We want a small self-driving robot with one arm for offices and care homes. Staff lose a lot of time picking things up and carrying them from room to room, and we have sites ready to try it. Plan on a pilot lot of 30 a year. It should pick things of up to 0.5 kg and 100 mm wide off the floor, and set them on a 750 mm desk, at least 200 mm in from the edge. It drives at 0.5 m/s and works four hours on a charge. Floors are indoor and dry, with ramps up to 1:12, and there are stairs about that it must not go down.

The body, arm aside, should fit a 420 mm circle and stay under 600 mm high. Keep the whole thing under 32 kg so two people can lift it into a van. It works among people, so I want no loose cables outside and nowhere for a finger to get crushed. There must be an emergency stop. When stopped or out of power the arm must not drop, and staff must be able to push a stopped robot out of the way. It has to use the charging docks we already have: two sprung pads 60 mm apart, 73 mm above the floor, giving 29.4 V at up to 5 A. The robot backs onto them.

Aim for about 15,000 euros a robot in parts and labour, with no more than 20,000 euros of tooling for the lot. We have a general machine shop and an assembly bench, and the usual suppliers within reach: foundries, moulders, sheet metal firms, printing bureaus, gear cutters, spring makers, platers, painters and board assemblers.

# The design

**From floor to desk with one arm**

1. *Load cases.* The worst arm load is 0.5 kg with the arm level. The worst drive load is a 1:12 ramp. I take 28.5 kg for the drive sums, which is the sum of the pieces; the nominal design mass is 25 kg.

2. *Pitching arm, no lift.* A single-stage lift inside a 600 mm body cannot travel from the floor to 750 mm. A pitching shoulder, elbow and wrist can. The base turns on the spot, so the arm needs no yaw joint. Rolls in forearm and hand bring it to five axes.

3. *Bent upper arm.* The shoulder axis lies 483 mm up. The elbow is 212 mm along the upper arm and 77 mm forward of it. At 78° of lean the elbow is 483 + 212 cos 78° − 77 sin 78° = 452 mm up. Forearm and hand hang up to 203 + 268 = 471 mm below it, so the tips reach the floor. A straight upper arm would leave them 56 mm short.

4. *A soft sill.* Past roughly 71° the arm meets the front of its slot. A hard edge there would stop the reach and could trap a finger. The edge is therefore a bonded lip of soft polyurethane foam that folds aside, at an estimated 15 N for 25 mm.

**Slim joints that hold without power**

5. *Joints from parts.* A ready-made 60 mm actuator needs a barrel of about 66 mm once play and cover are added. A 56 mm housing round a frameless motor fits a 62 mm barrel and carries the next joint's socket. Each joint has a strain-wave reducer with crossed roller bearing, a hollow shaft, a brake and two angle sensors. Three sizes serve five axes. Rated torque is (motor − 0.004 N m seal drag) × ratio × 0.7:

| Axis | Working | Rated | Loaded arm needs (estimate) |
|---|---|---|---|
| Shoulder | 0.296 × 160 × 0.7 | 33 N m | 15 N m |
| Elbow | 0.106 × 100 × 0.7 | 7.4 N m | 7.06 N m |
| Wrist and both rolls | 0.056 × 100 × 0.7 | 3.9 N m | 2.3 N m at the wrist |

   The shoulder brake holds 0.3 N m against 15/160 = 0.09. The elbow's holds 0.12 against 0.07.

6. *Frames.* Upper arm and forearm each have two 4 mm aluminium side plates, 74 mm apart. At shoulder, elbow and wrist a ball bearing opposite the drive floats along its axis, so it does not fight the reducer's bearing.

**Fingers wider than the hand**

7. Sliding jaws that open 100 mm need a rail longer than the 80 mm hand is wide. Swinging parallelogram links of 48 mm open to about 115 mm and keep the pads parallel. One servo turns both through four gears. At 2 N m each pad gets 2 / (2 × 0.048) = 21 N. The payload needs 4.9 / (2 × 0.6) = 4 N. The fingers are bent 5052 sheet, 49 mm long: opened to 100 mm the links draw them back 15 mm, and 37 mm fingers would then stay 8 mm off the floor. The pads press 34 mm beyond the knuckle, hardest at full opening, with 1 / (0.048 cos 64°) = 47.5 N. That puts 47.5 × 34 / 5.94 = 272 N on a tie link, which would buckle at about 800 N, and bends its studs to 272 × 5.3 / 6.4 = 225 N/mm², about half of what drawn free-cutting steel bears. A stall at 3.2 N m would make it 435 N, so the servo is set to stop at 2 N m.

**Staying upright and keeping grip**

8. *Ballast that works.* The battery lies on a 30 mm steel plate of about 5.2 kg at the rear, which also carries the rear casters. With the load at full reach I estimate 8 N m in hand before a caster pair lifts. A person leaning on the fingertips with about 13 N uses that up. The controller therefore holds the arm to the reach that floor and desk ask, and drawn in on ramps; what then tips the robot has to be worked out and tried. A 5 mm plate would be 4.4 kg lighter and lose 4.4 × 9.81 × 0.21 = 9 N m, so the rear casters would lift.

9. *Sprung drive wheels.* At the foot of a 1:12 ramp a wheel between casters 126 mm ahead and 116 mm behind must drop 126 × 116 / 242 / 12 = 5 mm. A fixed wheel would hang in the air. Ours drop 10 and rise 6 mm on vertical rods, so drive force does not unload the tyre. Two 1.15 N/mm springs squeezed 21 mm, plus 14 N of wheel unit, put 62 N on each tyre. The ramp asks 280/12 = 23 N, or 0.7 N m a wheel, against 2.5 N m rated.

**Skin, wiring and stopping**

10. *Printed covers.* There are 17 painted covers. At even 5,000 euros a mould they would take 85,000 euros of tooling, against 20,000 allowed. They are printed in PA12, with walls of 3 to 4 mm on the body and 2 mm on the arm. The shoulder shells part from the torso at 458 mm to fit the printer.

11. *One harness inside.* Eight cores, 3.8 mm across, run through 8 mm bores in every joint. Travel is limited, so there are no slip rings. One driver board design serves five joints and two wheels.

12. *Stop circuit.* The stop button opens two relays in series and cuts the supply of all brakes, which then close. A release button frees only the wheel brakes, so the robot can be pushed while the arm holds.

13. *Energy and sensing.* The docks' 29.4 V suits a 25.2 V pack. 15 Ah gives 378 Wh, or 94 W over four hours. A rear scanner, two cameras, eleven range sensors and a touch strip watch for people and obstacles; eight floor sensors watch for stairs.

**How each family is made**

- Covers, rim and cable guides: printed PA12. Slit windows: printed resin. Sill lip: foamed in a simple cavity.
- Chassis, deck, top, tray and caster plates: laser-cut steel, drilled, zinc-plated. Battery plate: plasma-cut, because it is 30 mm thick.
- Arm plates, cheeks, palm and bridge: laser-cut 6061 with bored or reamed seats. Finger links, fingers and battery strap: cut and bent 5052. Tie links: cut flat.
- Elbow, wrist and roll housings and wheel slides: milled 6061. Shoulder housing, caps, carriers, hubs, posts, stems, shafts, tubes, studs and contacts: turned, some then milled or ground.
- Uprights: sawn 20 × 40 profile. Gears: hobbed and case-hardened. Springs: coiled. Pads and mats: cut rubber.
- Bought: reducers, motors, brakes, bearings, servo, gearmotors, tyres, casters, battery, computer and sensors.

**Assembly and service**

1. Fit wheel slides and casters to the chassis, then battery, scanner, deck plate and uprights.
2. Add the tray with boards and computer. Lower the base shell, then fit rim and front panel.
3. Build and test each joint on the bench.
4. Join hand, wrist, forearm, elbow and upper arm, threading the cores before their plugs go on.
5. Lower the arm between the uprights onto dowels and bolt it.
6. Fit top plate, side shells and shoulder shells. For service the shells unscrew again, and every lead has a plug.
7. Test stop circuit and brakes, then zero the joints.

**Check against the brief**

- Floor pick-up: met by geometry for things up to 100 mm wide, with the arm pressed into the foam. At 100 mm opening the tips hang 203 + 171 + 33 + 49 = 456 mm below the elbow, which is 452 mm up. Opened to 105 mm, to pass round a flat thing that wide, they still reach the floor.
- 750 mm desk, 200 mm in: met, about 260 mm even with fingers fully open. The hand cannot point straight down at that height, so a thing gripped from above on the floor ends up on its side. Whether that will do is still to be asked of the buyer; things that must stay upright would need a longer arm.
- 0.5 kg: to be tested. The elbow has only 5% in hand on an estimated load, so its rated torque isn't shown to be enough. Work the load out again from weighed parts, and lighten hand or forearm if it tops 7.4 N m. Its driver board has no heat spreader; measure its temperature first.
- 100 mm grip: met, 115 mm. The servo may sustain only 1 N m, which still gives 10 N a pad.
- 0.5 m/s: met, 480°/s on a 60 mm radius, but only forward on level floor the sensors have seen, with the arm drawn in. Otherwise 0.2 m/s, ramps included, which the buyer hasn't agreed to yet.
- Four hours: to be tested. Of the 94 W the computer takes 25, and brakes and driver logic 1.2 A × 25.2 V = 30. Motors, sensors and losses must average under the 39 W left.
- 1:12 ramp: met for wheel travel and torque; grip to be tested.
- Stairs: to be tested. The floor sensors lead the casters by 35 mm. That covers the 16 mm skid from 0.2 m/s on the level, but not the 50 to 100 mm from 0.5 m/s, where cameras and range sensors must find the edge earlier. Down a ramp a skid is longer and has to be measured.
- 420 mm circle: met, 380 mm. 600 mm height: met, 529 mm.
- 32 kg: met by estimate, 25 kg nominal and 28.5 kg by summing pieces; to be weighed.
- No outside cables: met. No finger traps: missed. The sill is soft, but at the end of their travel the necks of elbow and wrist close to about 1 mm from the edges beside them. The last finger's width of cover there must be foam like the sill's, which keeps the arm closed but gives way. At the wrist the spacers between the arm plates are in its way; where they go has to be worked out.
- Stop and holding: provided; to be tested. Pushing: provided with a charged pack, to be tested; missed with a flat one. The release button needs battery power, so with a flat pack the wheel brakes stay shut. Both must get one hand release outside, which a person can hold while pushing and which lets them close when let go. The brakes ride up and down with their gearmotors; how one handle frees both, and where it comes out, has to be worked out.
- Dock: met, contacts 60 mm apart at 73 mm.
- Dry rooms: suitable; the open vents and scanner slit rule out wet ones.
- Cost: not costed. Parts and labour have to be added up against 15,000 euros, and tooling, such as the foam cavity, against 20,000. Printed covers, three joint sizes and one shared driver board serve it.

The model that follows does not have the soft joint edges and the hand release yet. Both must be in, and what tips the robot worked out and tried, before a robot goes among people.

design.py (build123d, millimetres) builds the pieces and their assembly, and ends with product, the parts list, where each made piece names the folder of its shop programs. Its other words: bodies: what moves as one, the first standing still; joins: how the copies of a body hold; joints: a tree, each at 0 in the pose drawn; stops: copies that meet at the end of a range; loops: pins that close a linkage; couples: gears, screws, belts and cables; rolls: how it runs on the floor; springs: their two ends; cables: drawn only; order: each copy with the way it comes from, and how far; show: about six seconds of the product at work; along: threaded on before the wire is fixed; bends: pressed aside as the other moves; yearly: how many are made in a year; spec: the ratings, loads, sizes and flows of such a product; drives: what moves each axis; tools: tool points with their payload; tolerances: datums, sizes and fits that matter, by piece. Part 1 of 4:

FILE: design.py
"""A self-driving service robot with one five-axis arm and a two-finger hand. It faces -x; its left side is -y."""

import contextlib
import functools
import itertools
import math
from collections import defaultdict, namedtuple

from build123d import *


# ---------------------------------------------------------------- Shells of base and torso
SHELL = 3  # wall
CLEARANCE, RIM_TOP, DECK, LEDGE = 13, 28, 107, 124  # heights
HEM, HEM_X = 1.5, -59  # the torso's flare ends in a land under the ledge, which in front follows the deck's sweep: the printer forms no feather edge
SILL = 458  # the shoulder shells part from the torso here, to fit the printer
SEAM_X = -32  # the front panel parts from the side shells here
RIM_R, RIM_EDGE, RIM_OPENING, DECK_EDGE = 177, 8, 162, 11
BASE_SIDE = [(178, RIM_TOP), (184, 68), (185, LEDGE)]  # radius, height
PODS = {180: 23, 159: 21, 201: 21, 149: 21, 211: 21}  # bumps under the rim: bearing, height of the centre
POD_R, POD_CIRCLE, POD_DIMPLE = 13, 165, 13
EYE_Z, EYE_FACE, EYE_D, EYE_L = 21, 176, 6, 3  # a range sensor lies in each bump's dimple
FLANK_EYES = (90, 120, 240, 270)  # four more look to the sides
TOUCH_ARC, TOUCH_Z, TOUCH_T = 200, (44, 64), 1  # a touch strip inside the front and the flanks of the base
CLIFF_AT, CLIFF_CIRCLE, CLIFF_D, CLIFF_L = (12, 63, 117, 168), 168, 6, 10  # floor sensors in the rim, at these bearings on each side
WALL_X, WALL_FOOT, TORSO_EDGE, SIDE_FULLNESS = -48, 45, 7, 10  # the front wall, its sweep into the deck, its edges
DOME_X, DOME_R = 7, 141
TORSO = [  # height, front at the centre, front at the edges, half width, radius of the back, its centre
    (LEDGE, -58, -58, 186, 186, 0),
    (127, -56, -56, 178, 186, 0),
    (131, -53, -53, 168, 187, 0),
    (138, -50, -50, 159, 188, 0),
    (150, WALL_X, WALL_X, 153, 189, 0),
    (170, WALL_X, WALL_X, 150, 190, 0),
    (223, WALL_X, WALL_X, 150, 190, 0),
    (293, WALL_X, WALL_X, 150, 185, 1),
    (348, -51, WALL_X, 150, 177, 2),
    (388, -60, WALL_X, 149, 168, 4),
    (413, -76, WALL_X, 148, 160, 5),
    (430, -98, WALL_X, 147, 154, 6),
    (440, -116, -49, 145, 149, DOME_X),
    (449, -128, -50, 143, 145, DOME_X),
    (SILL, DOME_X - DOME_R, -50, DOME_R, DOME_R, DOME_X),
    (478, -140, -51, 134, 134, DOME_X),
]
DOME = [(DOME_R, SILL), (128, 483), (98, 507), (66, 519), (30, 524)]  # radius, height
SLOT, SLOT_BLEND, SLOT_LAND, ROLL_W, ROLL_EDGE = 93, 6, 1, 20, 7  # the slot between the shoulders, its blends into the sill, and the raised rims along it
ROLL = [(137, SILL), (126, 479), (101, 505), (62, 523), (10, 529), (-49, 523), (-89, 510), (-121, 484), (-129, SILL)]
ROLL_ROOM = (-108, 118)  # the rims are hollow between these
SLIT = [(68, 452.5, 1.5), (100, 449.5, 4)]  # the dark slits under the shoulders widen outward: y, height and radius of their ends
SLIT_TILT, WINDOW_RIM = 20, 3  # the sensors behind them look straight ahead, and this far down
CAMERA_AT, CAMERA_D, CAMERA_L = (-91, 99, 450.5), 5.5, 18  # its lens lies in the window's face
RANGER_AT, RANGER_D, RANGER_L = (-98.5, 91, 451), 4.5, 10  # a range sensor beside it
WELLS, WELL_D, BUTTON_D = [(147, 50, 388), (167, 50, 272)], (44, 34), 22  # wells in the back for 22 mm panel buttons
FAN_AT, FAN, FAN_T, FAN_PITCH = (160, 45, 321), 40, 10, 32
VENT_ROWS, VENT_PITCH, VENT_W, VENT_L, INLET_Z = 4, 7, 3.5, 34, 232
SCAN_Z, SCAN_H, SCAN_HALF = 204, 10, 95  # the scanner's slit in the back
CONTACT_AT, CONTACT_SEAT, CONTACT_D = (184, 30, 73), 10, 14  # charging contacts in the back
SHANK_D, SHANK_FLATS, FLATS_L, SHANK_PLAY, CONTACT_THREAD = 8, 6, 4, 0.2, 10  # the flats keep a contact from turning, and its shoulder takes the nut's pull
BRASS_WASHER, SPRING_WASHER, TERMINAL, TERMINAL_BARREL = (4.3, 12, 1), (4.3, 9, 0.5), (4.3, 8, 0.8), (3.6, 7, 13)  # bore, outside, thickness; diameter, start, end
TAB_AT, TONGUE_R, TONGUE_ARC = (181, 20, 134), 183, 40  # where the side shells meet the base shell
LUG_CIRCLE, LUG_AT, LUG_RIBS = 155, (0, 58, 135, 180, 225, 302), 7  # screws of rim and base shell
LUG_HOLE, LUG_SEAT = 5, (9.5, 2.2)  # their holes and flat seats are wide, since two prints differ by 0.9 across that circle
DECK_RIB_Y, DECK_RIB_H, DECK_RIB_END = 40, 21, -58
EAR_CIRCLE, EAR_AT, EAR_T = 116, (25, 65), 4  # side shell to top plate
FLOOR_BOSSES = [(30, 25), (100, 25)]  # shoulder shell to top plate
PANEL_BOSSES = [(y, z) for y in (-95, 95) for z in (178, 348)]  # front panel to tray

# ---------------------------------------------------------------- Chassis and frame
STEEL, CHASSIS_T, CHASSIS_Z, CHASSIS_R = 5, 8, 17, 163
CHASSIS_EDGE = 0.4  # chamfer on its outline, which a hand meets as it lifts the robot
CHASSIS_TOP = CHASSIS_Z + CHASSIS_T
WHEEL_D, WHEEL_W, TRACK, HUB_D, HUB_L, DISH_D = 120, 24, 290, 76, 14, 66
AXLE_D, KEY_W, KEY_L, KEYWAY = 10, 3, 10, 6.4  # key to DIN 6885
GEARMOTOR_D, GEARMOTOR_L, GEARMOTOR_PILOT, GEARMOTOR_CIRCLE = 42, 100, 22, 32
SLIDE_Y, SLIDE_T, SLIDE_R, SLIDE_EAR, SLIDE_RECESS = 118, 20, 25, 22, 8  # each wheel slides straight up and down, so that neither driving nor braking unloads its tyre
ROD_X, ROD_D, BUSH_D, BUSH_L, BUSH_FLOOR = 36, 8, 15, 45, 2  # linear ball bushes LM8LUU
WHEEL_RISE = 6  # it drops 10, and the foot of a 1:12 ramp takes 5
SPRING_D, SPRING_WIRE, SPRING_FREE, SPRING_COILS = 19, 1.4, 59, 6  # two a wheel, 1.15 N/mm each: a tyre bears 62 N, and 39 N at full drop
CASTER_AT, CASTER_ROOM = {-1: (126, 52), 1: (116, 72)}, 76  # front and rear; with the payload at full reach, either way, it takes 8 N m more to lift a pair
CASTER_D, CASTER_W, CASTER_H, CASTER_TRAIL, CASTER_TOP, CASTER_PITCH, SWIVEL_D = 50, 18, 65, 10, (46, 46), (36, 36), 34
CASTER_POSTS, CASTER_POST_D = {-1: [(138, 0), (80, 72), (80, -72)], 1: [(136, 0), (64, 48), (64, -48)]}, 16
CASTER_PLATE = [(68, -84), (148, -84), (148, 84), (68, 84)]
BATTERY_PLATE, BATTERY_PLATE_T = [(52, -122), (120, -122), (148, -88), (148, 88), (120, 122), (52, 122)], 30  # with the battery it balances the outstretched arm
BATTERY_X, BATTERY, STRAP_W, STRAP_T, STRAP_FOOT, STRAP_SCREW = 109, (76, 160, 75), 44, 3, 104, 95
MAT_W, MAT_T, MAT_SQUEEZE, STRAP_BEND = 38, 2, 0.3, 4
SCANNER_D, SCANNER_H, SCANNER_EAR, SCANNER_PITCH = 38, 34, 3, 48
DECK_Z, DECK_PLATE, DECK_POST_D = 95, (-52, 47, 129), 16
DECK_POSTS = [(x, y) for x in (-42, 35) for y in (-88, 88)]
DECK_WAYS, WAY_D, IMU_X, IMU, IMU_PITCH = [(28, -25), (28, 25)], 20, -15, (24, 36, 3.5), 28
WAY_LEAD_R, WAY_LEAD_AT, WAY_LEAD_PITCH = 5, 285, 40  # the front cliff sensors' leads lie round the wheel's cable in the right grommet: radius, bearing, degrees apart
UPRIGHT_X, UPRIGHT_Y, UPRIGHT_TOP, PROFILE, CORE_D = -10, 68, 443, 20, 4.2  # 20 x 40 profile with 6 mm slots
CLAMP_WASHER = (5.3, 15, 2)  # spreads a cheek's bolt onto the profile's webs
CHEEK_BOLTS, CHEEK_PINS, TRAY_BOLTS, PIN_D, PIN_OUT = (331, 379, 427), (335, 423), (196, 415), 6, 4  # heights; the cheeks' pins run in the uprights' slots
TRAY_T, TRAY_HALF, TRAY_Z = 3, 105, (135, 428)
TOP_R, TOP_WAY = 125, (50, 72)
CHEEK_Y, CHEEK_T, CHEEK_R, CHEEK_FOOT = 50, 8, 24, (-30, 9, 319, 403, 439)
POWER_Z, POWER_BOARD, POWER_PITCH = 247, (200, 86), (100, 60)
SOCKETS = {  # on the power board
    "battery": (-70, -28), "charger": (-22, -27), "left wheel": (-6, -27), "front cliff": (15, -30), "rear cliff": (15, -22), "right wheel": (36, -27),
    "start": (-76, 29), "release": (-64, 29), "switch": (-38, 27), "left fan": (-24, 30), "computer": (-8, 30), "right fan": (8, 30), "stop": (20, 30),
    "left range": (36, 30), "right range": (36, 22), "arm": (68, 27), "arm stop": (87, 30), "left stop": (-6, -37.5), "right stop": (36, -37.5),
    "touch": (-36, -37.5), "rim": (64, -37.5),
}
WHEEL_DRIVER_AT, COMPUTER_Z, COMPUTER, COMPUTER_PITCH = (30, 168), 351, (117, 112, 50), 90

# ---------------------------------------------------------------- Arm. Each link has Z along it and Y along its pitch axis.
SHOULDER = (-73, 0, 483)
LEAN, ELBOW_BEND, WRIST_BEND = 30, 120, -60
LEAN_RANGE, ELBOW_RANGE, WRIST_RANGE, ROLL_RANGE = (-20, 78), (0, 150), (-85, 100), (-150, 150)  # at full lean the fingertips reach the floor
SILL_LEAN = 70  # the slot's floor runs out over the sill as the arm does at this lean
SOFT_LEAN, SOFT_BACK, SOFT_PLAY, SOFT_DRAFT = 62, 20, 0.1, 1  # the sill is a lip of soft foam that gives way to the arm, or to a finger under it
SOFT_LAND, SOFT_RISE = 6, 2.5  # its blends end in lands, since foam fills no feather edge
UPPER, OFFSET, FOREARM = 212, 77, 203
COVER, GAP = 2, 1.5  # wall, and play between covers that move
ARM_W, ARM_EDGE, UPPER_R, ELBOW_R, KNEE_OUT, KNEE_IN = 86, 4, 40, 31, 28, 17
FOREARM_R, FOREARM_TOP, NECK_D, NECK_SEAM, NECK_BLEND = 26, 83, 45, 42, 3
ELBOW_DRUM, ELBOW_LIP = 50, 15  # the middle of the barrel turns with the neck
WRIST_DRUM, WRIST_LIP, WRIST_NECK_D, WRIST_SEAM = 58, 20, 42, 72
HAND_W, HAND_H, HAND_BACK, HAND_FRONT, HAND_BROW, HAND_FACE, HAND_HEEL, HAND_SEAM = 80, 62, 77, 188, 162, 8, 24, 159
PLATE_T, PLATE_IN, PLATE_INSET, PILOT_DEEP, CABLE_WAY = 4, 37, 4.5, 1, 5  # side plates
SPACER_D, BOSS_D, BOSS_TOP = 10, 9, 35
UPPER_SPACERS, UPPER_BOSSES = [(-24, 58), (24, 58), (-24, 165), (24, 185)], [(-24, 92), (24, 92), (2, 228)]
UPPER_WINDOW = (125, 84, 24)  # centre, length, width
FOREARM_SPACERS, FOREARM_BOSSES = [(-13, 166), (13, 166)], [(-13, 151), (13, 151)]
GUIDE_L, GUIDE_W, GUIDE_WALL, GUIDE_FLOOR, GUIDE_BORE, GUIDE_FLARE, GUIDE_PLAY = 50, 7, 0.8, 30, 5.6, 2.7, 0.1  # it lines the harness's slot in a drive-side plate
FOREARM_ROLL, HAND_ROLL = 76, 84  # where the roll joints' output faces lie
STEM_L, STEM_D, STEM_BORE, STEM_FLANGE, STEM_END_PLAY = 45, 16, 9, 4, 0.5
GRIP_L, GRIP_BORE, GRIP_TIGHT, GRIP_SLIT = 4, 4, 0.3, 0.2  # a split grip is laid round the harness, and closes on it when it is pushed home
STEM_LOCK, STEM_PIN, STEM_PIN_PLAY = 7, (5, 10), 0.1  # a screw clamps a stem in its socket for 7 N m; two pull dowels clock it, and bear the peak torque
TANG_W, TANG_T, TANG_SHORT, TANG_BLEND, WAY_FLOOR = 26, 25, 14, 6.5, 35
ROLL_SCREWS, ROLL_FEET = 9, 29  # half pitches in the roll housing
BULKHEAD, BULKHEAD_SCREW = 6, 16.3  # the drum covers' clamp round the tang
SHOULDER_FACE, HUB_PILOT, STUB_D, STUB_BORE, STUB_PILOT, STUB_CIRCLE, STUB_FLANGE = 42, 16, 20, 14, 24, 34, 4

# ---------------------------------------------------------------- Joints. Z runs from the output face to the board.
Brake = namedtuple("Brake", "d t disc")
BIG_BRAKE, SMALL_BRAKE = Brake(44, 14, 33), Brake(32, 9, 29)  # 0.3 and 0.12 N m; the loaded arm asks 0.1 at the shoulder's rotor and 0.07 at the elbow's
Size = namedtuple("Size", "name gear ratio d bolts circle output out_bolts out_circle out_screw cup stator rotor front rear brake")
LARGE = Size("Shoulder", 20, 160, 70, 8, 62, 44, 8, 33, 4, 48, 54, 36, 25, 50, BIG_BRAKE)
MEDIUM = Size("Elbow", 14, 100, 56, 6, 50, 36, 6, 30, 3, 36, 44, 28, 21, 42, SMALL_BRAKE)
SMALL = Size("Small", 11, 100, 46, 6, 40, 28, 6, 22, 3, 28, 34, 22, 21, 42, SMALL_BRAKE)
CASE_FACE, CASE_BOSS, SPIGOT, LIP, OUT_RECESS = 5, 50, 2, 1, 12
BEARING, BIG_BEARING = (15, 17.9, 18.4, 24, 5), (20, 23.8, 24.3, 32, 7)  # 6802 and 6804: bore, inner ring, outer ring, outside, width
LIP_BORE, SHAFT_BORE, SHAFT_END, ROTOR_SEAT, COLLAR_D, WAVE_L = 21.5, 11.5, 14, 17, 18, 7
TUBE_D, TUBE_SEAT, TUBE_BORE, TUBE_FOOT = 10.5, 10, 8, 3
SEAL_W, SEAL_TIGHT, SEAL_GAP = 3, 0.2, 0.3  # a lip seal 10 x 14 x 3 in the wave generator runs on the tube, and keeps the grease in the reducer
TIGHT, SLIP = 0.02, 0.03  # on the diameter of a pressed and of a sliding or bonded shaft; a pressed dowel takes it off its hole
SEAT = BEARING[3] - TIGHT / 2  # M7
CAP_T, CAP_SCREWS, CAP_WAYS, HALL_WAY, CAP_WAY_R, FLOAT = 5, (30, 150, 270), (0, 120), 240, 14, 0.2
BRAKE_BORE, STACK_CIRCLE, STACK_AT = 16, 38, (60, 180, 300)
BOARD_D, BOARD_T, BOARD_HOLE, BOARD_SPACER, LEAD_WAY, HALL_NOTCH = 46, 1.6, 9, 5, (18.5, 6), (21.6, 6)
CARRIER_ROOM, CARRIER_T, CARRIER_BORE, CARRIER_PILOT, PILOT_H, LEG_AT, LEG_W = 6.5, 3.4, 33, 45, 1.5, (87, 207, 327), 8
BUS_IN, BUS_OUT, MOTOR_PLUG, BRAKE_PLUG, HALL_PLUG = (8, 256), (14.5, 16), (14.5, 134), (18.4, 262), (19.2, 256)  # sockets of the driver board: radius, bearing
STOP_IN, STOP_OUT = (19.9, 158), (20.2, 42)  # and those of the stop circuit
CHIP_AT, CAPACITOR_R, CAPACITOR_AT = (12.3, -1), 19.3, (23, 149)  # under the board: the bridge chip, 1 high, along and across the motor socket's bearing; its two capacitors
CHIP_PAD, CHIP_PAD_R, THIN_PAD_T = (6, 10), 10, 1.5  # the chip presses into a thermal pad, which starts at this radius
SPREADER_T, SPREADER_W, SPREADER_EYE, SPREADER_TONGUE = 3, 6, 8, (8, 18, 2)  # the shoulder's pad lies on the tongue: length, width, offset
DISC_ROOM, CAPACITOR_ROOM = (29.5, 2), (5.5, 10)  # in the heat spreader
HARNESS, HARNESS_BEND = 3.8, 12  # eight loose ETFE cores, laid round: four of 1.3 for the motors, and four of 0.8 for CAN, brakes and torque-off
FLAT, FLAT_BEND, TAIL, TAIL_BEND, THIN, HALL_LEAD = 2.1, 6.5, 1.3, 4, 0.8, 0.4  # the same two deep and 5.2 wide, and side by side at a plug; the thin leads
SHAFT_TAIL, DISC_TOP, RING_TOP = 1.7, 1.4, 3.5  # above the brake
MOTOR_RING, CODE_TRACK, OUTPUT_RING = 28, 24.8, 18  # the motor's ring is read by light, so the output's is the only magnet
HOUSING_FACE = PLATE_IN + PILOT_DEEP  # the output face of elbow and wrist, from the arm's middle

# ---------------------------------------------------------------- Gripper. X runs forward from the wrist axis, Z is up.
LINK_L, LINK_H, LINK_OPEN, FINGER_L, FINGER_TIP, PAD_FACE = 48, 26, 64, 49, 4, 12  # the fingers reach the floor even when they are 100 apart
LEAF, BEND_R, LINK_WEB, LINK_HALF, LINK_ROOT, LINK_HEEL = 2, 2, (22, 36), 3.2, 6.8, 3.7
PAD, PAD_SQUEEZE, TOE_IN = (28, 13, 3), 0.6, 1  # the last two take up the play, so that the pads shut and bear flat
MODULE, TEETH, BACKLASH, GEAR_W, GEAR_BORE, PEG_D, PEG_CIRCLE = 0.8, 23, 0.08, 4, 4, 2, 9.4
PIVOT_AT, GEARS_AT, KNUCKLE_D = 171, 166, 3
TIE_OFFSET, TIE_ANGLE, TIE_Z, TIE_HALF = 8, 112, 5.8, 2  # a tie carries 272 N at the 2 N m where the servo is set to stop
STUD_D, STUD_EYE, STUD_TIGHT, IDLER_FOOT = 4, 3.6, 0.03, 8
PALM_T, PALM_X, PALM_HALF, BRIDGE_T, BRIDGE_Z, BRIDGE_X, BRIDGE_HALF, WASHER_T = 3, (104, 182), 35, 4, 12, (153, 175), 37.5, 0.8
SHIM, LINK_END_PLAY = (4.1, 8, 1), 0.2  # DIN 988, 4 x 8; picked at assembly, from 0.3 to 1.7 thick, to leave each bent link this end play
HAND_POSTS, HAND_POST_D, PALM_SCREWS = [(157, -31), (157, 31)], 7, [(135, -20), (135, 20), (177, -14), (177, 14)]
SERVO, SERVO_PITCH, HORN_D, SERVO_BRAKE, SERVO_BRAKE_Y = (20, 38, 26), (10, 30), 14, (10, 7), -6  # the brake sits on the tail of the servo's motor
SLIT_IN, SLIT_PLAY = 15, 1  # the links swing through two slits at each front corner

PITCH = {2.5: 0.45, 3: 0.5, 4: 0.7, 5: 0.8, 6: 1}
CLEAR = {2.5: 2.9, 3: 3.4, 4: 4.5, 5: 5.5, 6: 6.6}
SINK, DRILL_POINT, LEAD_IN = 2.24, 118, 0.3
UP, DOWN, LEFT, RIGHT, FORE, AFT = (0, 0, 1), (0, 0, -1), (0, -1, 0), (0, 1, 0), (-1, 0, 0), (1, 0, 0)
STANDING, HANGING = (Align.CENTER, Align.CENTER, Align.MIN), (Align.CENTER, Align.CENTER, Align.MAX)

# Worked out from the sizes above
BASE_TOP = LEDGE - HEM
WHEEL_Z = WHEEL_D / 2
WHEEL_DROP = WHEEL_Z - SLIDE_R - CHASSIS_TOP
SPRING_FOOT = WHEEL_Z - SLIDE_R + SLIDE_EAR
SPRING_FITTED = DECK_Z - SPRING_FOOT
BUSH_Z = WHEEL_Z - SLIDE_R + BUSH_FLOOR
BUMPER_H = DECK_Z - BUSH_Z - BUSH_L - WHEEL_RISE
MOTOR_Y = SLIDE_Y - SLIDE_T / 2 + SLIDE_RECESS
TRAY_X = UPRIGHT_X + PROFILE
TOP_Z = UPRIGHT_TOP + STEEL
BATTERY_Z = CASTER_H + BATTERY_PLATE_T
STRAP_H = BATTERY[2] + 2 * (MAT_T - MAT_SQUEEZE)
PITCH_R = MODULE * TEETH / 2
PIVOT_Y = PITCH_R + math.sqrt((2 * PITCH_R) ** 2 - (PIVOT_AT - GEARS_AT) ** 2)
PIN_END = STEM_BORE / 2 + 0.5 + STEM_PIN[1]  # a stem's dowels end short of its bore
LEAD_R = LEAD_WAY[0] + 2
SOCKET_DEPTH = STEM_L - TANG_SHORT + STEM_END_PLAY
PALM_Z = -SMALL.d / 2
LINK_Z = PALM_Z + WASHER_T + LINK_H / 2
GEAR_Z = PALM_Z + WASHER_T + LEAF
FINGER_H = LINK_H - 2 * LEAF - 0.6
LINK_SHUT = -math.degrees(math.asin((PIVOT_Y - PAD_FACE + PAD_SQUEEZE) / LINK_L))
PRINT_TILT = Rot(0, 45, 0)  # the two rings of the base stand across the printer's diagonal


# ================================================================ Features that many pieces share
Bore = namedtuple("Bore", "at along d depth tap thread sink counter ream blind", defaults=(0, 0, 0, None, False, False))


def tapped(at, along, size, depth, blind=True):
    """A blind thread is drilled three pitches deeper."""
    return Bore(at, along, round(size - PITCH[size], 2), depth + 3 * PITCH[size] * blind, size, depth, blind=blind)


def clearance(at, along, size, depth, sunk=False, counter=None):
    return Bore(at, along, CLEAR[size], depth, sink=SINK * size * sunk, counter=counter)


def reamed(at, along, d, depth):
    return Bore(at, along, d, depth, ream=True)


def polar(r, angle, *z):
    return (r * math.cos(math.radians(angle)), r * math.sin(math.radians(angle)), *z)


def circle_of(d, count, start=0):
    return [polar(d / 2, start + 360 * k / count) for k in range(count)]


def corners_of(width, height):
    return [(i * width / 2, k * height / 2) for i in (-1, 1) for k in (-1, 1)]


def drill(holes):
    """Takes the holes out of the part that is being built."""
    tools = []
    for h in holes:
        if h.tap:
            side = [(h.tap / 2, -1), (h.tap / 2, h.thread)] + [(h.d / 2, h.thread), (h.d / 2, h.depth)] * h.blind
        elif h.sink:
            side = [(h.sink / 2, -1), (h.sink / 2, 0), (h.d / 2, (h.sink - h.d) / 2), (h.d / 2, h.depth)]
        elif h.counter:
            side = [(h.counter[0] / 2, -1), (h.counter[0] / 2, h.counter[1]), (h.d / 2, h.counter[1]), (h.d / 2, h.depth)]
        else:
            side = [(h.d / 2, -1), (h.d / 2, h.depth)]
        tip = h.depth + h.blind * h.d / 2 / math.tan(math.radians(DRILL_POINT / 2))
        outline = Wire.make_polygon([(r, 0, z) for r, z in [(0, -1), *side, (0, tip)]])
        tools.append(Plane(h.at, z_dir=h.along) * Solid.revolve(Face(outline), 360, Axis.Z))
    add(tools, mode=Mode.SUBTRACT)


def broken(outline):
    """An outline of (diameter, z) or (diameter, z, chamfer), with its chamfers laid in."""
    points = []
    for before, here, after in zip(outline[-1:] + outline, outline, outline[1:] + outline[:1]):
        corner = Vector(here[0] / 2, here[1])
        ends = [corner + (Vector(p[0] / 2, p[1]) - corner).normalized() * here[2] for p in (before, after)] if len(here) > 2 else [corner]
        points += [(round(2 * p.X, 4), round(p.Y, 4)) for p in ends]
    return points


def section(outline):
    """Half the section of a round piece about Z."""
    return Face(Wire.make_polygon([(d / 2, 0, z) for d, z in broken(outline)]))


def ring(bore, outside, z0, z1):
    return section([(bore, z0), (outside, z0), (outside, z1), (bore, z1)])


def hull(discs):
    """The outline round (x, y, radius) discs, given anticlockwise."""
    lines = []
    for (x0, y0, r0), (x1, y1, r1) in zip(discs, discs[1:] + discs[:1]):
        out = Vector(1, 0).rotate(Axis.Z, math.degrees(math.atan2(y1 - y0, x1 - x0) - math.acos((r0 - r1) / math.hypot(x1 - x0, y1 - y0))))
        lines.append(Edge.make_line(Vector(x0, y0) + out * r0, Vector(x1, y1) + out * r1))
    arcs = [Edge.make_tangent_arc(a @ 1, a % 1, b @ 0) for a, b in zip(lines, lines[1:] + lines[:1])]
    return Face(Wire([e for pair in zip(lines, arcs) for e in pair]))


def nearest(sketch, *points):
    return [sketch.vertices().sort_by_distance(p)[0] for p in points]


def mirrored(shape):
    with BuildPart() as other:
        mirror(shape, about=Plane.XZ)
    return other.part


def turned(outline, holes=()):
    with BuildPart() as piece:
        revolve(section(outline), Axis.Z)
        if holes:
            drill(holes)
    return piece.part


def plate(outline, thickness, holes):
    with BuildPart() as piece:
        extrude(outline, thickness, dir=UP)
        drill(holes)
    return piece.part


# ================================================================ Shells of base and torso
def even(rows, count):
    """Rows at even steps, on curves that pass through the given ones and never overshoot them."""
    steps = [math.hypot(b[0] - a[0], 2 * max(abs(v - u) for u, v in zip(a[1:], b[1:]))) for a, b in zip(rows, rows[1:])]
    rates = [[(v - u) / h for u, v in zip(a, b)] for a, b, h in zip(rows, rows[1:], steps)]
    slopes = [rates[0], *([2 * p * q / (p + q) if p * q > 0 else 0 for p, q in zip(a, b)] for a, b in zip(rates, rates[1:])), rates[-1]]
    out = []
    for i in range(count):
        s, k = i * sum(steps) / (count - 1), 0
        while k < len(steps) - 1 and s > steps[k]:
            s, k = s - steps[k], k + 1
        t, h = s / steps[k], steps[k]
        out.append([(1 + 2 * t) * (1 - t) ** 2 * a + t * (1 - t) ** 2 * h * p + t * t * (3 - 2 * t) * b + t * t * (t - 1) * h * q for a, b, p, q in zip(rows[k], rows[k + 1], slopes[k], slopes[k + 1])])
    return out


def torso_section(z, front, edge, half, radius, centre):
    """A level outline: a round back with flattened sides, closed by the bowed front wall."""

    def side(turn):
        r = (radius**-SIDE_FULLNESS + (half**-SIDE_FULLNESS - radius**-SIDE_FULLNESS) * math.sin(turn) ** SIDE_FULLNESS) ** (-1 / SIDE_FULLNESS)
        return Vector(centre + r * math.cos(turn), r * math.sin(turn), z)

    def turn_at(x):
        turn = math.pi / 2
        for _ in range(20):
            turn += (side(turn).X - x) / radius
        return turn

    end, width = turn_at(edge + TORSO_EDGE), side(turn_at(edge)).Y
    bow = 2 * (edge - front) / (width**2 + (edge - front) ** 2)
    reach = width - TORSO_EDGE * math.sqrt(1 - (bow * width) ** 2)
    wall = [Vector(front + bow * y * y / (1 + math.sqrt(1 - (bow * y) ** 2)), y, z) for y in (reach * math.sin(k * math.pi / 18) / math.sin(math.pi / 3) for k in range(6, -7, -1))]
    back = Edge.make_spline([side(end * k / 8) for k in range(-8, 9)], parameters=list(range(17)))
    face = Edge.make_spline(wall, parameters=list(range(13)))
    corners = [Edge.make_bezier(a @ 1, a @ 1 + a % 1 * TORSO_EDGE * 0.6, b @ 0 - b % 0 * TORSO_EDGE * 0.6, b @ 0) for a, b in ((back, face), (face, back))]
    return Wire([back, corners[0], face, corners[1]])


@functools.cache
def torso_body(wall=0, top=SILL):
    """The torso between ledge and sill; with a wall, the room inside it."""
    rows = even(TORSO, 36)
    if wall:
        near = [(rows[max(k - 1, 0)], rows[min(k + 1, len(rows) - 1)]) for k in range(len(rows))]
        rows = [[r[0], *(r[i] + way * wall * math.hypot(1, (b[i] - a[i]) / (b[0] - a[0])) for i, way in ((1, 1), (2, 1), (3, -1), (4, -1))), r[5]] for r, (a, b) in zip(rows, near)]
        rows[0][0] = LEDGE - 0.2
    return Solid.make_loft([torso_section(*r) for r in rows]).split(Plane.XY.offset(top + wall), Keep.BOTTOM)


@functools.cache
def torso_wall():
    with BuildPart() as wall:
        add(torso_body())
        add(torso_body(SHELL), mode=Mode.SUBTRACT)
        opening = Face(wall.faces().filter_by(GeomType.PLANE).sort_by(Axis.Z)[0].inner_wires()[0])
        loft([Face(torso_section(BASE_TOP, HEM_X, HEM_X, *TORSO[0][3:])), Face(torso_section(*TORSO[0]))], ruled=True)
        extrude(opening, HEM, dir=DOWN, mode=Mode.SUBTRACT)
    return wall.part


def base_body(wall=0):
    """The round base, with the deck sweeping up into the front wall."""
    with BuildPart() as body:
        with BuildSketch(Plane.XZ):
            with BuildLine():
                arc = ThreePointArc(*[(r - wall, z) for r, z in BASE_SIDE])
                top = DECK + 2 * WALL_FOOT
                Polyline(arc @ 1, ((arc @ 1).X, top), (0, top), (0, RIM_TOP), arc @ 0)
            make_face()
        revolve(axis=Axis.Z)
        with BuildSketch(Plane.XZ) as scoop:
            with Locations((WALL_X + wall, DECK - wall)):
                Rectangle(RIM_R, RIM_R, align=(Align.MAX, Align.MIN))
            fillet(nearest(scoop, (WALL_X, DECK)), WALL_FOOT + wall)
        extrude(amount=2 * RIM_R, both=True, mode=Mode.SUBTRACT)
        fillet([e for e in body.edges() if abs(e.bounding_box().max.Z - DECK + wall) < 0.01 and e.geom_type != GeomType.LINE], DECK_EDGE - wall)
        split(bisect_by=Plane.XY.offset(BASE_TOP), keep=Keep.BOTTOM)
    return body.part


RIM_HOLES = [Bore(polar(LUG_CIRCLE, a, CLEARANCE), UP, LUG_HOLE, CHASSIS_Z - CLEARANCE, counter=LUG_SEAT) for a in LUG_AT]
SIDES = (-1, 1)
CASTERS = [(end * x, s * y) for end, (x, y) in CASTER_AT.items() for s in SIDES]
CLIFF_SEATS = [polar(CLIFF_CIRCLE, s * a, CLEARANCE) for s in SIDES for a in CLIFF_AT]
EYE_AT = sorted([*PODS, *FLANK_EYES])
EYE_HOLES = [Bore(polar(POD_CIRCLE + POD_R, a, EYE_Z), polar(-1, a, 0), EYE_D + 0.1, 2 * EYE_L) for a in EYE_AT]


def make_lower_rim():
    with BuildPart(mode=Mode.PRIVATE) as rim:
        with Locations((0, 0, CLEARANCE)):
            Cylinder(RIM_R, RIM_TOP - CLEARANCE, align=STANDING)
        fillet(rim.edges().filter_by(GeomType.CIRCLE).sort_by(Axis.Z)[0], RIM_EDGE)
        fillet(rim.edges().filter_by(GeomType.CIRCLE).sort_by(Axis.Z)[-1], SHELL / 2)
        for bearing, height in PODS.items():
            with Locations(Pos(polar(POD_CIRCLE, bearing, height)) * Rot(0, 0, bearing + 180)):
                Sphere(POD_R)
        split(bisect_by=Plane.XY.offset(RIM_TOP), keep=Keep.BOTTOM)
        revolve(ring(0, 2 * (RIM_R - SHELL - 1), CHASSIS_Z, RIM_TOP), Axis.Z, mode=Mode.SUBTRACT)
        with BuildSketch():
            Circle(RIM_OPENING)
            with Locations(*[h.at[:2] for h in RIM_HOLES]):
                Circle(RIM_OPENING - LUG_CIRCLE + 2, mode=Mode.SUBTRACT)
            with Locations(polar(POD_CIRCLE, 180)):
                Circle(POD_R - 7, mode=Mode.SUBTRACT)
            RectangleRounded(WHEEL_D - 8, TRACK + WHEEL_W + 4, 2)
        extrude(amount=RIM_TOP, mode=Mode.SUBTRACT)
        # Room for the casters to swivel: tapered behind the bumps, and upright at the rear, where a taper would leave a feather edge
        swivel = turned([(0, 0), (CASTER_ROOM - 26, 0), (CASTER_ROOM - 2, CHASSIS_Z - 1), (CASTER_ROOM - 2, RIM_TOP), (0, RIM_TOP)])
        with Locations(*CASTERS[:2]):
            add(swivel, mode=Mode.SUBTRACT)
        with Locations(*CASTERS[2:]):
            Cylinder(CASTER_ROOM / 2 - 1, RIM_TOP, align=STANDING, mode=Mode.SUBTRACT)
        drill(RIM_HOLES + [Bore((*h.at[:2], 0), UP, LUG_SEAT[0], CLEARANCE) for h in RIM_HOLES])
        drill([Bore((x, y, 0), UP, CLIFF_D + 0.1, RIM_TOP) for x, y, _ in CLIFF_SEATS] + EYE_HOLES)
        with Locations(*[Plane(polar(EYE_FACE, a, EYE_Z), z_dir=polar(1, a, 0)) for a in PODS]):
            Cone(EYE_D / 2, POD_DIMPLE / 2, POD_CIRCLE + POD_R - EYE_FACE, align=STANDING, mode=Mode.SUBTRACT)
    with BuildPart() as standing:
        add(PRINT_TILT * rim.part)
    return standing.part


def insert_hole(at, along, size):
    """For a heat-set insert, twice its thread long."""
    return Bore(at, along, size + 1, 2 * size + 2)


BASE_INSERTS = [insert_hole(polar(LUG_CIRCLE, a, CHASSIS_TOP), UP, 4) for a in LUG_AT]
TAB_INSERTS = [insert_hole((TAB_AT[0], s * TAB_AT[1], TAB_AT[2]), FORE, 3) for s in (-1, 1)]
CONTACT_SEATS = [Plane((CONTACT_AT[0], s * CONTACT_AT[1], CONTACT_AT[2]), x_dir=UP, z_dir=AFT) for s in SIDES]
SHANK_L = CONTACT_SEAT + SHANK_PLAY


def shank_flats(play=0):
    """What the two flats take off the inner end of a charging contact's shank."""
    with BuildPart(mode=Mode.PRIVATE) as flats:
        with Locations(*[(0, s * ((SHANK_FLATS + SHANK_D) / 2 + play), FLATS_L - SHANK_L - 4 * play) for s in SIDES]):
            Box(2 * SHANK_D, SHANK_D, FLATS_L, align=HANGING)
    return flats.part


def make_base_shell():
    with BuildPart(mode=Mode.PRIVATE) as ribs:
        with Locations(*[(DECK_RIB_END, s * DECK_RIB_Y, DECK - DECK_RIB_H) for s in SIDES]):
            Box(RIM_R, SHELL, 2 * DECK_RIB_H, align=(Align.MAX, Align.CENTER, Align.MIN))
        add(base_body(SHELL - 1), mode=Mode.INTERSECT)
    with BuildPart(mode=Mode.PRIVATE) as keyed_hole:
        Cylinder(SHANK_D / 2 + SHANK_PLAY / 2, 2 * SHANK_L)
        add(shank_flats(SHANK_PLAY / 2), mode=Mode.SUBTRACT)
    with BuildPart(mode=Mode.PRIVATE) as shell:
        add(base_body())
        add(base_body(SHELL), mode=Mode.SUBTRACT)
        add(ribs.part)
        # Bosses on the chassis, each on two ribs
        with Locations((0, 0, CHASSIS_TOP)), Locations(*[Rot(0, 0, a) * Pos(LUG_CIRCLE, 0) for a in LUG_AT]):
            Cylinder(5.5, 16, align=STANDING)
            with Locations(*[(0, s * LUG_RIBS / 2, RIM_TOP - CHASSIS_TOP + 1) for s in SIDES]):
                Box(RIM_R - LUG_CIRCLE, SHELL, 10, align=(Align.MIN, Align.CENTER, Align.MIN))
        # The tongue and the two tabs that hold the side shells
        tongue = section([(2 * TONGUE_R, LEDGE - 12), (2 * TONGUE_R, BASE_TOP - 1), (2 * TONGUE_R - 1, BASE_TOP - 1), (2 * TONGUE_R - 1, LEDGE + 4, 0.8), (2 * TONGUE_R - 6, LEDGE + 4), (2 * TONGUE_R - 6, LEDGE - 6)])
        revolve(tongue.rotate(Axis.Z, -TONGUE_ARC), Axis.Z, 2 * TONGUE_ARC)
        with Locations(*[(h.at[0], h.at[1], h.at[2] + 6) for h in TAB_INSERTS]):
            Box(10, 10, 24, align=(Align.MAX, Align.CENTER, Align.MAX))
        with Locations(*CONTACT_SEATS):
            Cylinder(CONTACT_D / 2 + 2, CONTACT_SEAT, align=HANGING)
            add(keyed_hole.part, mode=Mode.SUBTRACT)
        drill(BASE_INSERTS + TAB_INSERTS)
    with BuildPart() as standing:
        add(PRINT_TILT * shell.part)
    return standing.part


def trough(wall, blend=0, land=0):
    """The floor of the slot: it wraps the arm's root and runs out over the sill."""
    r, axis = UPPER_R + SHELL + wall, (SHOULDER[0], SHOULDER[2])
    with BuildPart(mode=Mode.PRIVATE) as room:
        with BuildSketch(Plane.XZ):
            with Locations(Pos(axis) * Rot(0, 0, SILL_LEAN)):
                Circle(r)
                Rectangle(2 * r, 2 * r, align=(Align.CENTER, Align.MIN))
        extrude(amount=SLOT / 2 + max(wall, 0) - land, both=True)
        if blend:
            fillet(room.edges().filter_by(Plane.XZ), blend)
    return room.part


SIGHT = (-math.cos(math.radians(SLIT_TILT)), 0, -math.sin(math.radians(SLIT_TILT)))
PANEL_INSERTS = [insert_hole((TRAY_X, y, z), FORE, 4) for y, z in PANEL_BOSSES]


def slit_room(play):
    """It runs through the wall along the sensors' line of sight."""
    plane = Plane(CAMERA_AT, x_dir=RIGHT, z_dir=-Vector(SIGHT))
    ends = [plane.to_local_coords(Vector(DOME_X - math.sqrt(DOME_R**2 - y**2), y, z)) for y, z, _ in SLIT]
    return extrude(plane * hull([(at.X, at.Y, end[2] - play) for at, end in zip(ends, SLIT)]), 2 * CAMERA_L, both=True, mode=Mode.PRIVATE)


SOFT_AT = Location(SHOULDER) * Rot(0, -SOFT_LEAN, 0) * Pos(-UPPER_R, 0, -SOFT_BACK)  # the back of the sill's lip, from which it tapers along Z
SOFT_W = SLOT - 2 * SLOT_LAND


def lip_room(wall=0):
    """The front panel's recess for the sill's lip."""
    with BuildPart(mode=Mode.PRIVATE) as room:
        with Locations(SOFT_AT * Pos(0, 0, -wall)):
            Box(2 * UPPER_R, SOFT_W + 2 * wall, 3 * UPPER_R, align=STANDING)
    return room.part


def make_front_panel():
    with BuildPart(mode=Mode.PRIVATE) as inside:
        add([trough(SHELL), lip_room(SHELL)])
        with Locations(*[Plane(h.at, z_dir=h.along) for h in PANEL_INSERTS]):
            Cylinder(6, TRAY_X - 2 * WALL_X, align=STANDING)
        split(bisect_by=Plane.XY.offset(SILL), keep=Keep.BOTTOM)
        add(torso_body(SHELL / 2), mode=Mode.INTERSECT)
    with BuildPart() as panel:
        add(torso_wall())
        split(bisect_by=Plane.YZ.offset(SEAM_X), keep=Keep.BOTTOM)
        add(inside.part)
        add([trough(0, SLOT_BLEND, SLOT_LAND), lip_room(), slit_room(0), slit_room(0).mirror(Plane.XZ)], mode=Mode.SUBTRACT)
        drill(PANEL_INSERTS)
    return panel.part


def make_sill_lip():
    """It is bonded by its back only, and folds down 25 mm under about 15 N."""
    here = SOFT_AT.inverse()
    with BuildPart() as lip:
        add(here * torso_body(top=SILL + SLOT_BLEND))
        with BuildSketch():
            Rectangle(2 * UPPER_R, SOFT_W - 2 * SOFT_PLAY)
        extrude(amount=3 * UPPER_R, taper=SOFT_DRAFT, mode=Mode.INTERSECT)
        add([here * trough(0, SLOT_BLEND, SOFT_LAND), here * trough(-SOFT_RISE)], mode=Mode.SUBTRACT)
    return lip.part


@functools.cache
def make_right_slit_window():
    """It goes in from behind, until its flange bears on the wall."""
    (inner, _, _), (outer, z, r) = SLIT
    with BuildPart(mode=Mode.PRIVATE) as flange:
        with Locations((SEAM_X, inner - WINDOW_RIM, z - r - WINDOW_RIM)):
            Box(DOME_R, outer + r - inner + 2 * WINDOW_RIM, SILL - 0.5 - z + r + WINDOW_RIM, align=(Align.MAX, Align.MIN, Align.MIN))
        add(torso_body(SHELL), mode=Mode.INTERSECT)
        add(torso_body(2 * SHELL), mode=Mode.SUBTRACT)
    with BuildPart() as window:
        add(slit_room(0.05))
        add(torso_body(), mode=Mode.INTERSECT)
        add(torso_body(SHELL), mode=Mode.SUBTRACT)
        add(flange.part)
        drill([Bore(Vector(at) + Vector(SIGHT) * d, -Vector(SIGHT), d + 0.1, 2 * CAMERA_L) for at, d in ((CAMERA_AT, CAMERA_D), (RANGER_AT, RANGER_D))])
    return window.part


def make_left_slit_window():
    return mirrored(make_right_slit_window())


EAR_HOLES = [clearance(tuple(Vector(polar(EAR_CIRCLE, a, TOP_Z + EAR_T)) + (DOME_X, 0, 0)), DOWN, 4, EAR_T) for a in EAR_AT]
TAB_HOLE = clearance((TAB_AT[0] + 4.5, *TAB_AT[1:]), FORE, 3, 4.5, sunk=True)
FAN_HOLES = [Bore((FAN_AT[0], FAN_AT[1] + k * FAN_PITCH / 2, FAN_AT[2] - k * FAN_PITCH / 2), AFT, 2.4, 7) for k in (-1, 1)]


@functools.cache
def make_right_side_shell():
    wells, back = [(Plane(at, z_dir=AFT), d) for at, d in zip(WELLS, WELL_D)], Plane.YZ.offset(TOP_R)
    with BuildPart(mode=Mode.PRIVATE) as inside:
        with Locations((DOME_X, 0, TOP_Z)), Locations(*[Rot(0, 0, a) * Pos(EAR_CIRCLE - 8, 0) for a in EAR_AT]):
            Box(50, 16, EAR_T, align=(Align.MIN, Align.CENTER, Align.MIN))
        for well, d in wells:
            with Locations(well.offset(-SHELL)):
                Cylinder(d / 2 + SHELL, 40, align=STANDING)
        with Locations(*[Plane(h.at, z_dir=AFT) for h in FAN_HOLES]):
            Cylinder(3.5, 30, align=STANDING)
        with Locations(TAB_AT):
            Box(10, 10, 10, align=(Align.MIN, Align.CENTER, Align.CENTER))
        add(torso_body(SHELL / 2), mode=Mode.INTERSECT)
    with BuildPart() as shell:
        add(torso_wall())
        with Locations((SEAM_X, 0, 0)):
            Box(2 * RIM_R, 2 * RIM_R, 2 * SILL, align=Align.MIN, mode=Mode.INTERSECT)
        add(inside.part)
        with BuildSketch(back):
            with Locations((FAN_AT[1], FAN_AT[2]), (FAN_AT[1], INLET_Z)), GridLocations(0, VENT_PITCH, 1, VENT_ROWS):
                SlotOverall(VENT_L, VENT_W)
            with Locations((0, SCAN_Z)):
                SlotOverall(2 * SCAN_HALF, SCAN_H)
        extrude(amount=TOP_R, mode=Mode.SUBTRACT)
        drill(EAR_HOLES + FAN_HOLES + [TAB_HOLE] + [Bore(at, FORE, BUTTON_D + 0.4, SHELL + 1) for at in WELLS])
        for well, d in wells:
            with Locations(well):
                Cylinder(d / 2, 50, align=STANDING, mode=Mode.SUBTRACT)
        with Locations(Plane(TAB_HOLE.at, z_dir=AFT)):
            Cylinder(TAB_HOLE.sink / 2, 5, align=STANDING, mode=Mode.SUBTRACT)
    return shell.part


def make_left_side_shell():
    return mirrored(make_right_side_shell())


def inset(points, wall):
    """Points of a curve that runs anticlockwise, a wall further in."""
    curve = Edge.make_spline([Vector(*p) for p in points])
    return [curve @ (k / 10) + (curve % (k / 10)).rotate(Axis.Z, 90) * wall for k in range(11)]


@functools.cache
def dome_body(wall=0):
    with BuildPart() as dome:
        with BuildSketch(Plane.XZ.shift_origin((DOME_X, 0, 0))):
            with BuildLine():
                crown = Spline(*inset(DOME, wall))
                Polyline(crown @ 1, (0, (crown @ 1).Y), (0, (crown @ 0).Y), crown @ 0)
            make_face()
        revolve(axis=Axis((DOME_X, 0, 0), UP), revolution_arc=180)
        split(bisect_by=Plane.XZ.offset(-SLOT / 2 - ROLL_W / 2 + wall / 2), keep=Keep.BOTTOM)
    return dome.part


def roll_body(wall=0):
    with BuildPart() as roll:
        with BuildSketch(Plane.XZ.offset(-SLOT / 2 - wall)):
            with BuildLine():
                arch = Spline(*inset(ROLL, wall))
                Polyline(arch @ 1, arch @ 1 - (0, ROLL_W), arch @ 0 - (0, ROLL_W), arch @ 0)
            make_face()
        extrude(amount=2 * wall - ROLL_W)
        fillet(roll.edges().filter_by(GeomType.BSPLINE).sort_by(Axis.Y)[-1], ROLL_EDGE - wall)
        if not wall:
            fillet(roll.edges().filter_by(GeomType.BSPLINE).sort_by(Axis.Y)[0], SHELL)
        with Locations((sum(ROLL_ROOM) / 2, 0, SILL - wall)):
            Box(ROLL_ROOM[1] - ROLL_ROOM[0] if wall else 4 * DOME_R, 2 * DOME_R, DOME_R, align=STANDING, mode=Mode.INTERSECT)
    return roll.part


FLOOR_HOLES = [clearance((x, y, SILL + SHELL), DOWN, 4, SILL + SHELL - TOP_Z, counter=(8.2, 2.2)) for x, y in FLOOR_BOSSES]


@functools.cache
def make_right_shoulder_shell():
    with BuildPart() as shell:
        add([dome_body(), roll_body()])
        add([dome_body(SHELL), roll_body(SHELL)], mode=Mode.SUBTRACT)
        # Half of the slot's floor, with its bosses
        with BuildSketch(Plane.XY.offset(SILL)):
            with Locations((DOME_X, 0)):
                Circle(DOME_R - 0.5)
            with Locations((SEAM_X, 0)):
                Rectangle(2 * DOME_R, SLOT / 2 + SHELL - 0.5, align=Align.MIN, mode=Mode.INTERSECT)
        extrude(amount=SHELL)
        with Locations(*[(x, y, SILL) for x, y in FLOOR_BOSSES]):
            Cylinder(7, SILL - TOP_Z, align=HANGING)
        # A lip that centres it in the side shell
        lip = section([(2 * DOME_R - 14, SILL - 4), (2 * DOME_R - 9, SILL - 4, 0.8), (2 * DOME_R - 9, SILL + 8), (2 * DOME_R - 14, SILL + 8)])
        revolve(Pos(DOME_X, 0) * lip.rotate(Axis.Z, 32), Axis((DOME_X, 0, 0), UP), 68)
        with BuildSketch(Plane.XZ):
            with Locations((SHOULDER[0], SHOULDER[2] - UPPER_R / 2)):
                SlotCenterToCenter(UPPER_R, LARGE.output + 2 * GAP, rotation=90)
        extrude(amount=-SLOT / 2 - SHELL - 0.5, mode=Mode.SUBTRACT)
        drill(FLOOR_HOLES)
    return shell.part


def make_left_shoulder_shell():
    return mirrored(make_right_shoulder_shell())


# ================================================================ Covers of the arm
def upper_outline(wall):
    r, e = UPPER_R - wall, ELBOW_R - wall
    with BuildSketch() as outline:
        with BuildLine():
            Polyline((r, 0), (r, UPPER + e), (-OFFSET, UPPER + e))
            ThreePointArc((-OFFSET, UPPER + e), (-OFFSET - e, UPPER), (-OFFSET, UPPER - e))
            Polyline((-OFFSET, UPPER - e), (-r, UPPER - e), (-r, 0))
            ThreePointArc((-r, 0), (0, -r), (r, 0))
        make_face()
        fillet(nearest(outline, (r, UPPER + e)), KNEE_OUT - wall)
        fillet(nearest(outline, (-r, UPPER - e)), KNEE_IN + wall)
    return outline.sketch

def forearm_outline(wall):
    with BuildSketch() as outline:
        with Locations((0, (FOREARM_TOP + FOREARM) / 2)):
            SlotCenterToCenter(FOREARM - FOREARM_TOP, 2 * (FOREARM_R - wall), rotation=90)
    return outline.sketch


def hand_outline(wall):
    h = HAND_H / 2
    corners = [(-h, HAND_BACK), (h, HAND_BACK), (h, HAND_BROW), (HAND_FACE, HAND_FRONT), (-h, HAND_FRONT)]
    with BuildSketch() as outline:
        Polygon(*corners, align=None)
        for corner, r in zip(corners, (HAND_HEEL, HAND_HEEL, 10, 10, 6)):
            fillet(nearest(outline, corner), r)
        if wall:
            offset(amount=-wall)
    return outline.sketch


def link_body(outline, width, wall):
    """A link between its two flat sides, with round edges; with a wall, the room inside it."""
    with BuildPart() as body:
        extrude(Plane.XZ * outline(wall), width / 2 - wall, both=True)
        fillet([e for e in body.edges() if abs(abs(e.center().Y) - width / 2 + wall) < 0.01], ARM_EDGE - wall)
    return body.part


def fork(radius, drum, lip, neck, ends):
    """The gap for a drum about Y, open toward +Z, with a notch for its neck where that swings furthest"""
    with BuildPart() as gap:
        with Locations((0, 0, -lip)):
            Box(3 * radius, drum + 2 * GAP, 3 * radius, align=STANDING)
        with Locations(*[Rot(0, -a, 0) * Rot(0, 0, 90) for a in ends]):
            Cylinder(neck / 2 + 1, 1.5 * radius, align=STANDING)
    return gap.part


ELBOW_FORK = Pos(-OFFSET, 0, UPPER) * Rot(0, -90, 0)
WRIST_FORK = Pos(0, 0, FOREARM)


@functools.cache
def upper_arm_shell():
    with BuildPart() as shell:
        add(link_body(upper_outline, ARM_W, 0))
        add(link_body(upper_outline, ARM_W, COVER), mode=Mode.SUBTRACT)
        add(ELBOW_FORK * fork(ELBOW_R, ELBOW_DRUM, ELBOW_LIP, NECK_D, [ELBOW_RANGE[0] - 90]), mode=Mode.SUBTRACT)
        with Locations(Plane.XZ):
            Cylinder(LARGE.output / 2 + GAP, 2 * ARM_W, mode=Mode.SUBTRACT)
    return shell.part


@functools.cache
def forearm_shell():
    with BuildPart() as shell:
        add(link_body(forearm_outline, ARM_W, 0))
        revolve(ring(0, NECK_D, NECK_SEAM + GAP, FOREARM_TOP), Axis.Z)
        fillet(shell.edges(Select.NEW).filter_by(lambda edge: edge.center().Z > NECK_SEAM + 2 * GAP and abs(edge.center().Y) < NECK_D / 2 + 1), NECK_BLEND)
        add(link_body(forearm_outline, ARM_W, COVER), mode=Mode.SUBTRACT)
        revolve(ring(0, NECK_D - 2 * COVER, NECK_SEAM, FOREARM_TOP), Axis.Z, mode=Mode.SUBTRACT)
        add(WRIST_FORK * fork(FOREARM_R, WRIST_DRUM, WRIST_LIP, WRIST_NECK_D, WRIST_RANGE[1:]), mode=Mode.SUBTRACT)
    return shell.part


def lid_share(axis, drum, reach):
    """What belongs to a link's lid: its right side, and the right cheek of its fork."""
    with BuildPart() as share:
        with Locations((0, ARM_W / 2 - ARM_EDGE, 0)):
            Box(4 * UPPER, ARM_W, 4 * UPPER, align=(Align.CENTER, Align.MIN, Align.CENTER))
        with Locations(axis * Pos(0, drum / 2 + GAP, -reach)):
            Box(2 * reach + 2, ARM_W, 3 * reach, align=(Align.CENTER, Align.MIN, Align.MIN))
    return share.part


def cover_inserts(bosses):
    return [insert_hole((x, BOSS_TOP, z), LEFT, 3) for x, z in bosses]


def lid_holes(bosses):
    return [clearance((x, ARM_W / 2, z), LEFT, 3, ARM_W / 2 - BOSS_TOP, sunk=True) for x, z in bosses]


def link_cover(shell, share, bosses):
    with BuildPart() as cover:
        add(shell)
        add(share, mode=Mode.SUBTRACT)
        with Locations(*[Plane(h.at, z_dir=h.along) for h in cover_inserts(bosses)]):
            Cylinder(BOSS_D / 2, BOSS_TOP + ARM_W / 2 - COVER / 2, align=STANDING)
        drill(cover_inserts(bosses))
    return cover.part


def link_lid(shell, share, bosses, outline, axis, reach):
    with BuildPart(mode=Mode.PRIVATE) as lip:
        extrude(Plane.XZ.offset(COVER / 2 - ARM_W / 2) * outline(COVER + 0.2), ARM_EDGE + 2)
        extrude(Plane.XZ * outline(COVER + 1.5), -ARM_W, mode=Mode.SUBTRACT)
        with Locations(axis):
            Box(3 * reach, 2 * ARM_W, 2 * reach + 1, mode=Mode.SUBTRACT)
    with BuildPart() as lid:
        add(shell)
        add(share, mode=Mode.INTERSECT)
        add(lip.part)
        with Locations(*[Plane(h.at, z_dir=h.along) for h in lid_holes(bosses)]):
            Cylinder(BOSS_D / 2, ARM_W / 2 - BOSS_TOP, align=STANDING)
        drill(lid_holes(bosses))
    return lid.part


UPPER_REACH, FOREARM_REACH = ELBOW_R + GAP + COVER + 1, FOREARM_R + GAP + COVER + 1


def make_upper_arm_cover():
    return link_cover(upper_arm_shell(), lid_share(ELBOW_FORK, ELBOW_DRUM, UPPER_REACH), UPPER_BOSSES)


def make_upper_arm_lid():
    return link_lid(upper_arm_shell(), lid_share(ELBOW_FORK, ELBOW_DRUM, UPPER_REACH), UPPER_BOSSES, upper_outline, ELBOW_FORK, UPPER_REACH)


def make_forearm_cover():
    return link_cover(forearm_shell(), lid_share(WRIST_FORK, WRIST_DRUM, FOREARM_REACH), FOREARM_BOSSES)


def make_forearm_lid():
    return link_lid(forearm_shell(), lid_share(WRIST_FORK, WRIST_DRUM, FOREARM_REACH), FOREARM_BOSSES, forearm_outline, WRIST_FORK, FOREARM_REACH)


def drum_screws(seam):
    return [Bore((-SHELL, s * BULKHEAD_SCREW, seam - BULKHEAD / 2 - 1), AFT, 2.5, SHELL) for s in (-1, 1)]


def drum_cover(size, radius, drum, neck, seam, roll, keep):
    """One half of a drum with its neck. The halves clamp the housing's tang; the screws go in from the inner half."""
    with BuildPart() as cover:
        with Locations(Plane.XZ):
            Cylinder(radius, drum)
        revolve(ring(0, neck, 0, seam), Axis.Z)
        with Locations(Plane.XZ):
            Cylinder(radius - COVER, drum, mode=Mode.SUBTRACT)
        revolve(ring(0, neck - 2 * COVER, 0, seam - BULKHEAD - 2), Axis.Z, mode=Mode.SUBTRACT)
        Box(TANG_W, TANG_T + 0.4, seam, align=STANDING, mode=Mode.SUBTRACT)
        with Locations(Plane((0, 0, roll - STEM_L + STEM_LOCK), z_dir=AFT)):
            Cylinder(STEM_PIN[0] / 2 + 0.2, 2 * PIN_END + 0.6, mode=Mode.SUBTRACT)
        # A rib that bears on the back of the housing
        rib = ring(size.d + 0.2, 2 * radius - COVER, 0, 3).rotate(Axis.Z, 145)
        revolve(Plane.XZ.offset(size.front + 8 - HOUSING_FACE) * rib, Axis.Y, -250)
        split(bisect_by=Plane.YZ, keep=keep)
        screws = drum_screws(seam)
        if keep == Keep.TOP:
            drill([Bore((0, *h.at[1:]), AFT, 1.8, 8) for h in screws])
        else:
            drill(screws + [Bore(h.at, FORE, 4.6, neck) for h in screws])
    return cover.part


def make_outer_elbow_cover():
    return drum_cover(MEDIUM, ELBOW_R, ELBOW_DRUM, NECK_D, NECK_SEAM, FOREARM_ROLL, Keep.TOP)


def make_inner_elbow_cover():
    return drum_cover(MEDIUM, ELBOW_R, ELBOW_DRUM, NECK_D, NECK_SEAM, FOREARM_ROLL, Keep.BOTTOM)


def make_outer_wrist_cover():
    return drum_cover(SMALL, FOREARM_R, WRIST_DRUM, WRIST_NECK_D, WRIST_SEAM, HAND_ROLL, Keep.TOP)


def make_inner_wrist_cover():
    return drum_cover(SMALL, FOREARM_R, WRIST_DRUM, WRIST_NECK_D, WRIST_SEAM, HAND_ROLL, Keep.BOTTOM)


HAND_HOLES = [clearance((-HAND_H / 2, -y, x), AFT, 3, HAND_H / 2 + PALM_Z - PALM_T, sunk=True) for x, y in PALM_SCREWS]


@functools.cache
def hand_shell():
    with BuildPart() as shell:
        add(link_body(hand_outline, HAND_W, 0))
        revolve(ring(0, WRIST_NECK_D, WRIST_SEAM + GAP, HAND_BACK + HAND_HEEL), Axis.Z)
        add(link_body(hand_outline, HAND_W, COVER), mode=Mode.SUBTRACT)
        revolve(ring(0, WRIST_NECK_D - 2 * COVER, WRIST_SEAM, HAND_BACK + HAND_HEEL), Axis.Z, mode=Mode.SUBTRACT)
        with Locations(*[Plane(h.at, z_dir=h.along) for h in HAND_HOLES]):
            Cylinder(BOSS_D / 2, HAND_HOLES[0].depth, align=STANDING)
        drill(HAND_HOLES)
    return shell.part


def make_hand_cover():
    with BuildPart() as cover:
        add(hand_shell())
        split(bisect_by=Plane.XY.offset(HAND_SEAM), keep=Keep.BOTTOM)
    return cover.part


def make_hand_nose():
    low, high = LINK_Z - LINK_H / 2, LINK_Z + LINK_H / 2
    with BuildPart() as nose:
        add(hand_shell())
        split(bisect_by=Plane.XY.offset(HAND_SEAM), keep=Keep.TOP)
        for z0, z1 in ((low, low + LEAF), (high - LEAF, TIE_Z + LEAF)):
            with Locations(*[((z0 + z1) / 2, s * (SLIT_IN + HAND_W / 4), HAND_SEAM) for s in (-1, 1)]):
                Box(z1 - z0 + 2 * SLIT_PLAY, HAND_W / 2, HAND_W, align=STANDING, mode=Mode.SUBTRACT)
    return nose.part


# ================================================================ Joints
def pilot(size):
    return size.stator - 2


def housing_bore(size):
    """From the rear: stator seat, bearing seat and the reducer's pilot, as (diameter, z)."""
    seat = size.front + SPIGOT + LIP
    return [
        (size.stator, size.rear, LEAD_IN), (size.stator, seat + BEARING[4] + 1), (size.stator - 4, seat + BEARING[4] + 1), (size.stator - 4, seat + BEARING[4]),
        (SEAT, seat + BEARING[4], LEAD_IN), (SEAT, seat), (LIP_BORE, seat), (LIP_BORE, seat - LIP), (pilot(size), seat - LIP), (pilot(size), size.front, LEAD_IN),
    ]


def stator_span(size):
    return size.front + SPIGOT + LIP + BEARING[4] + 1, size.rear - SPIGOT - 1


def bolt_spots(size):
    return circle_of(size.circle, size.bolts, 22.5 * (size is LARGE))


def housing_holes(size):
    front = [tapped((x, y, size.front), UP, 3, 10) for x, y in bolt_spots(size)]
    return front + [tapped(polar(size.circle / 2, a, size.rear), DOWN, 3, 7.5 if size is MEDIUM else 6) for a in CAP_SCREWS]
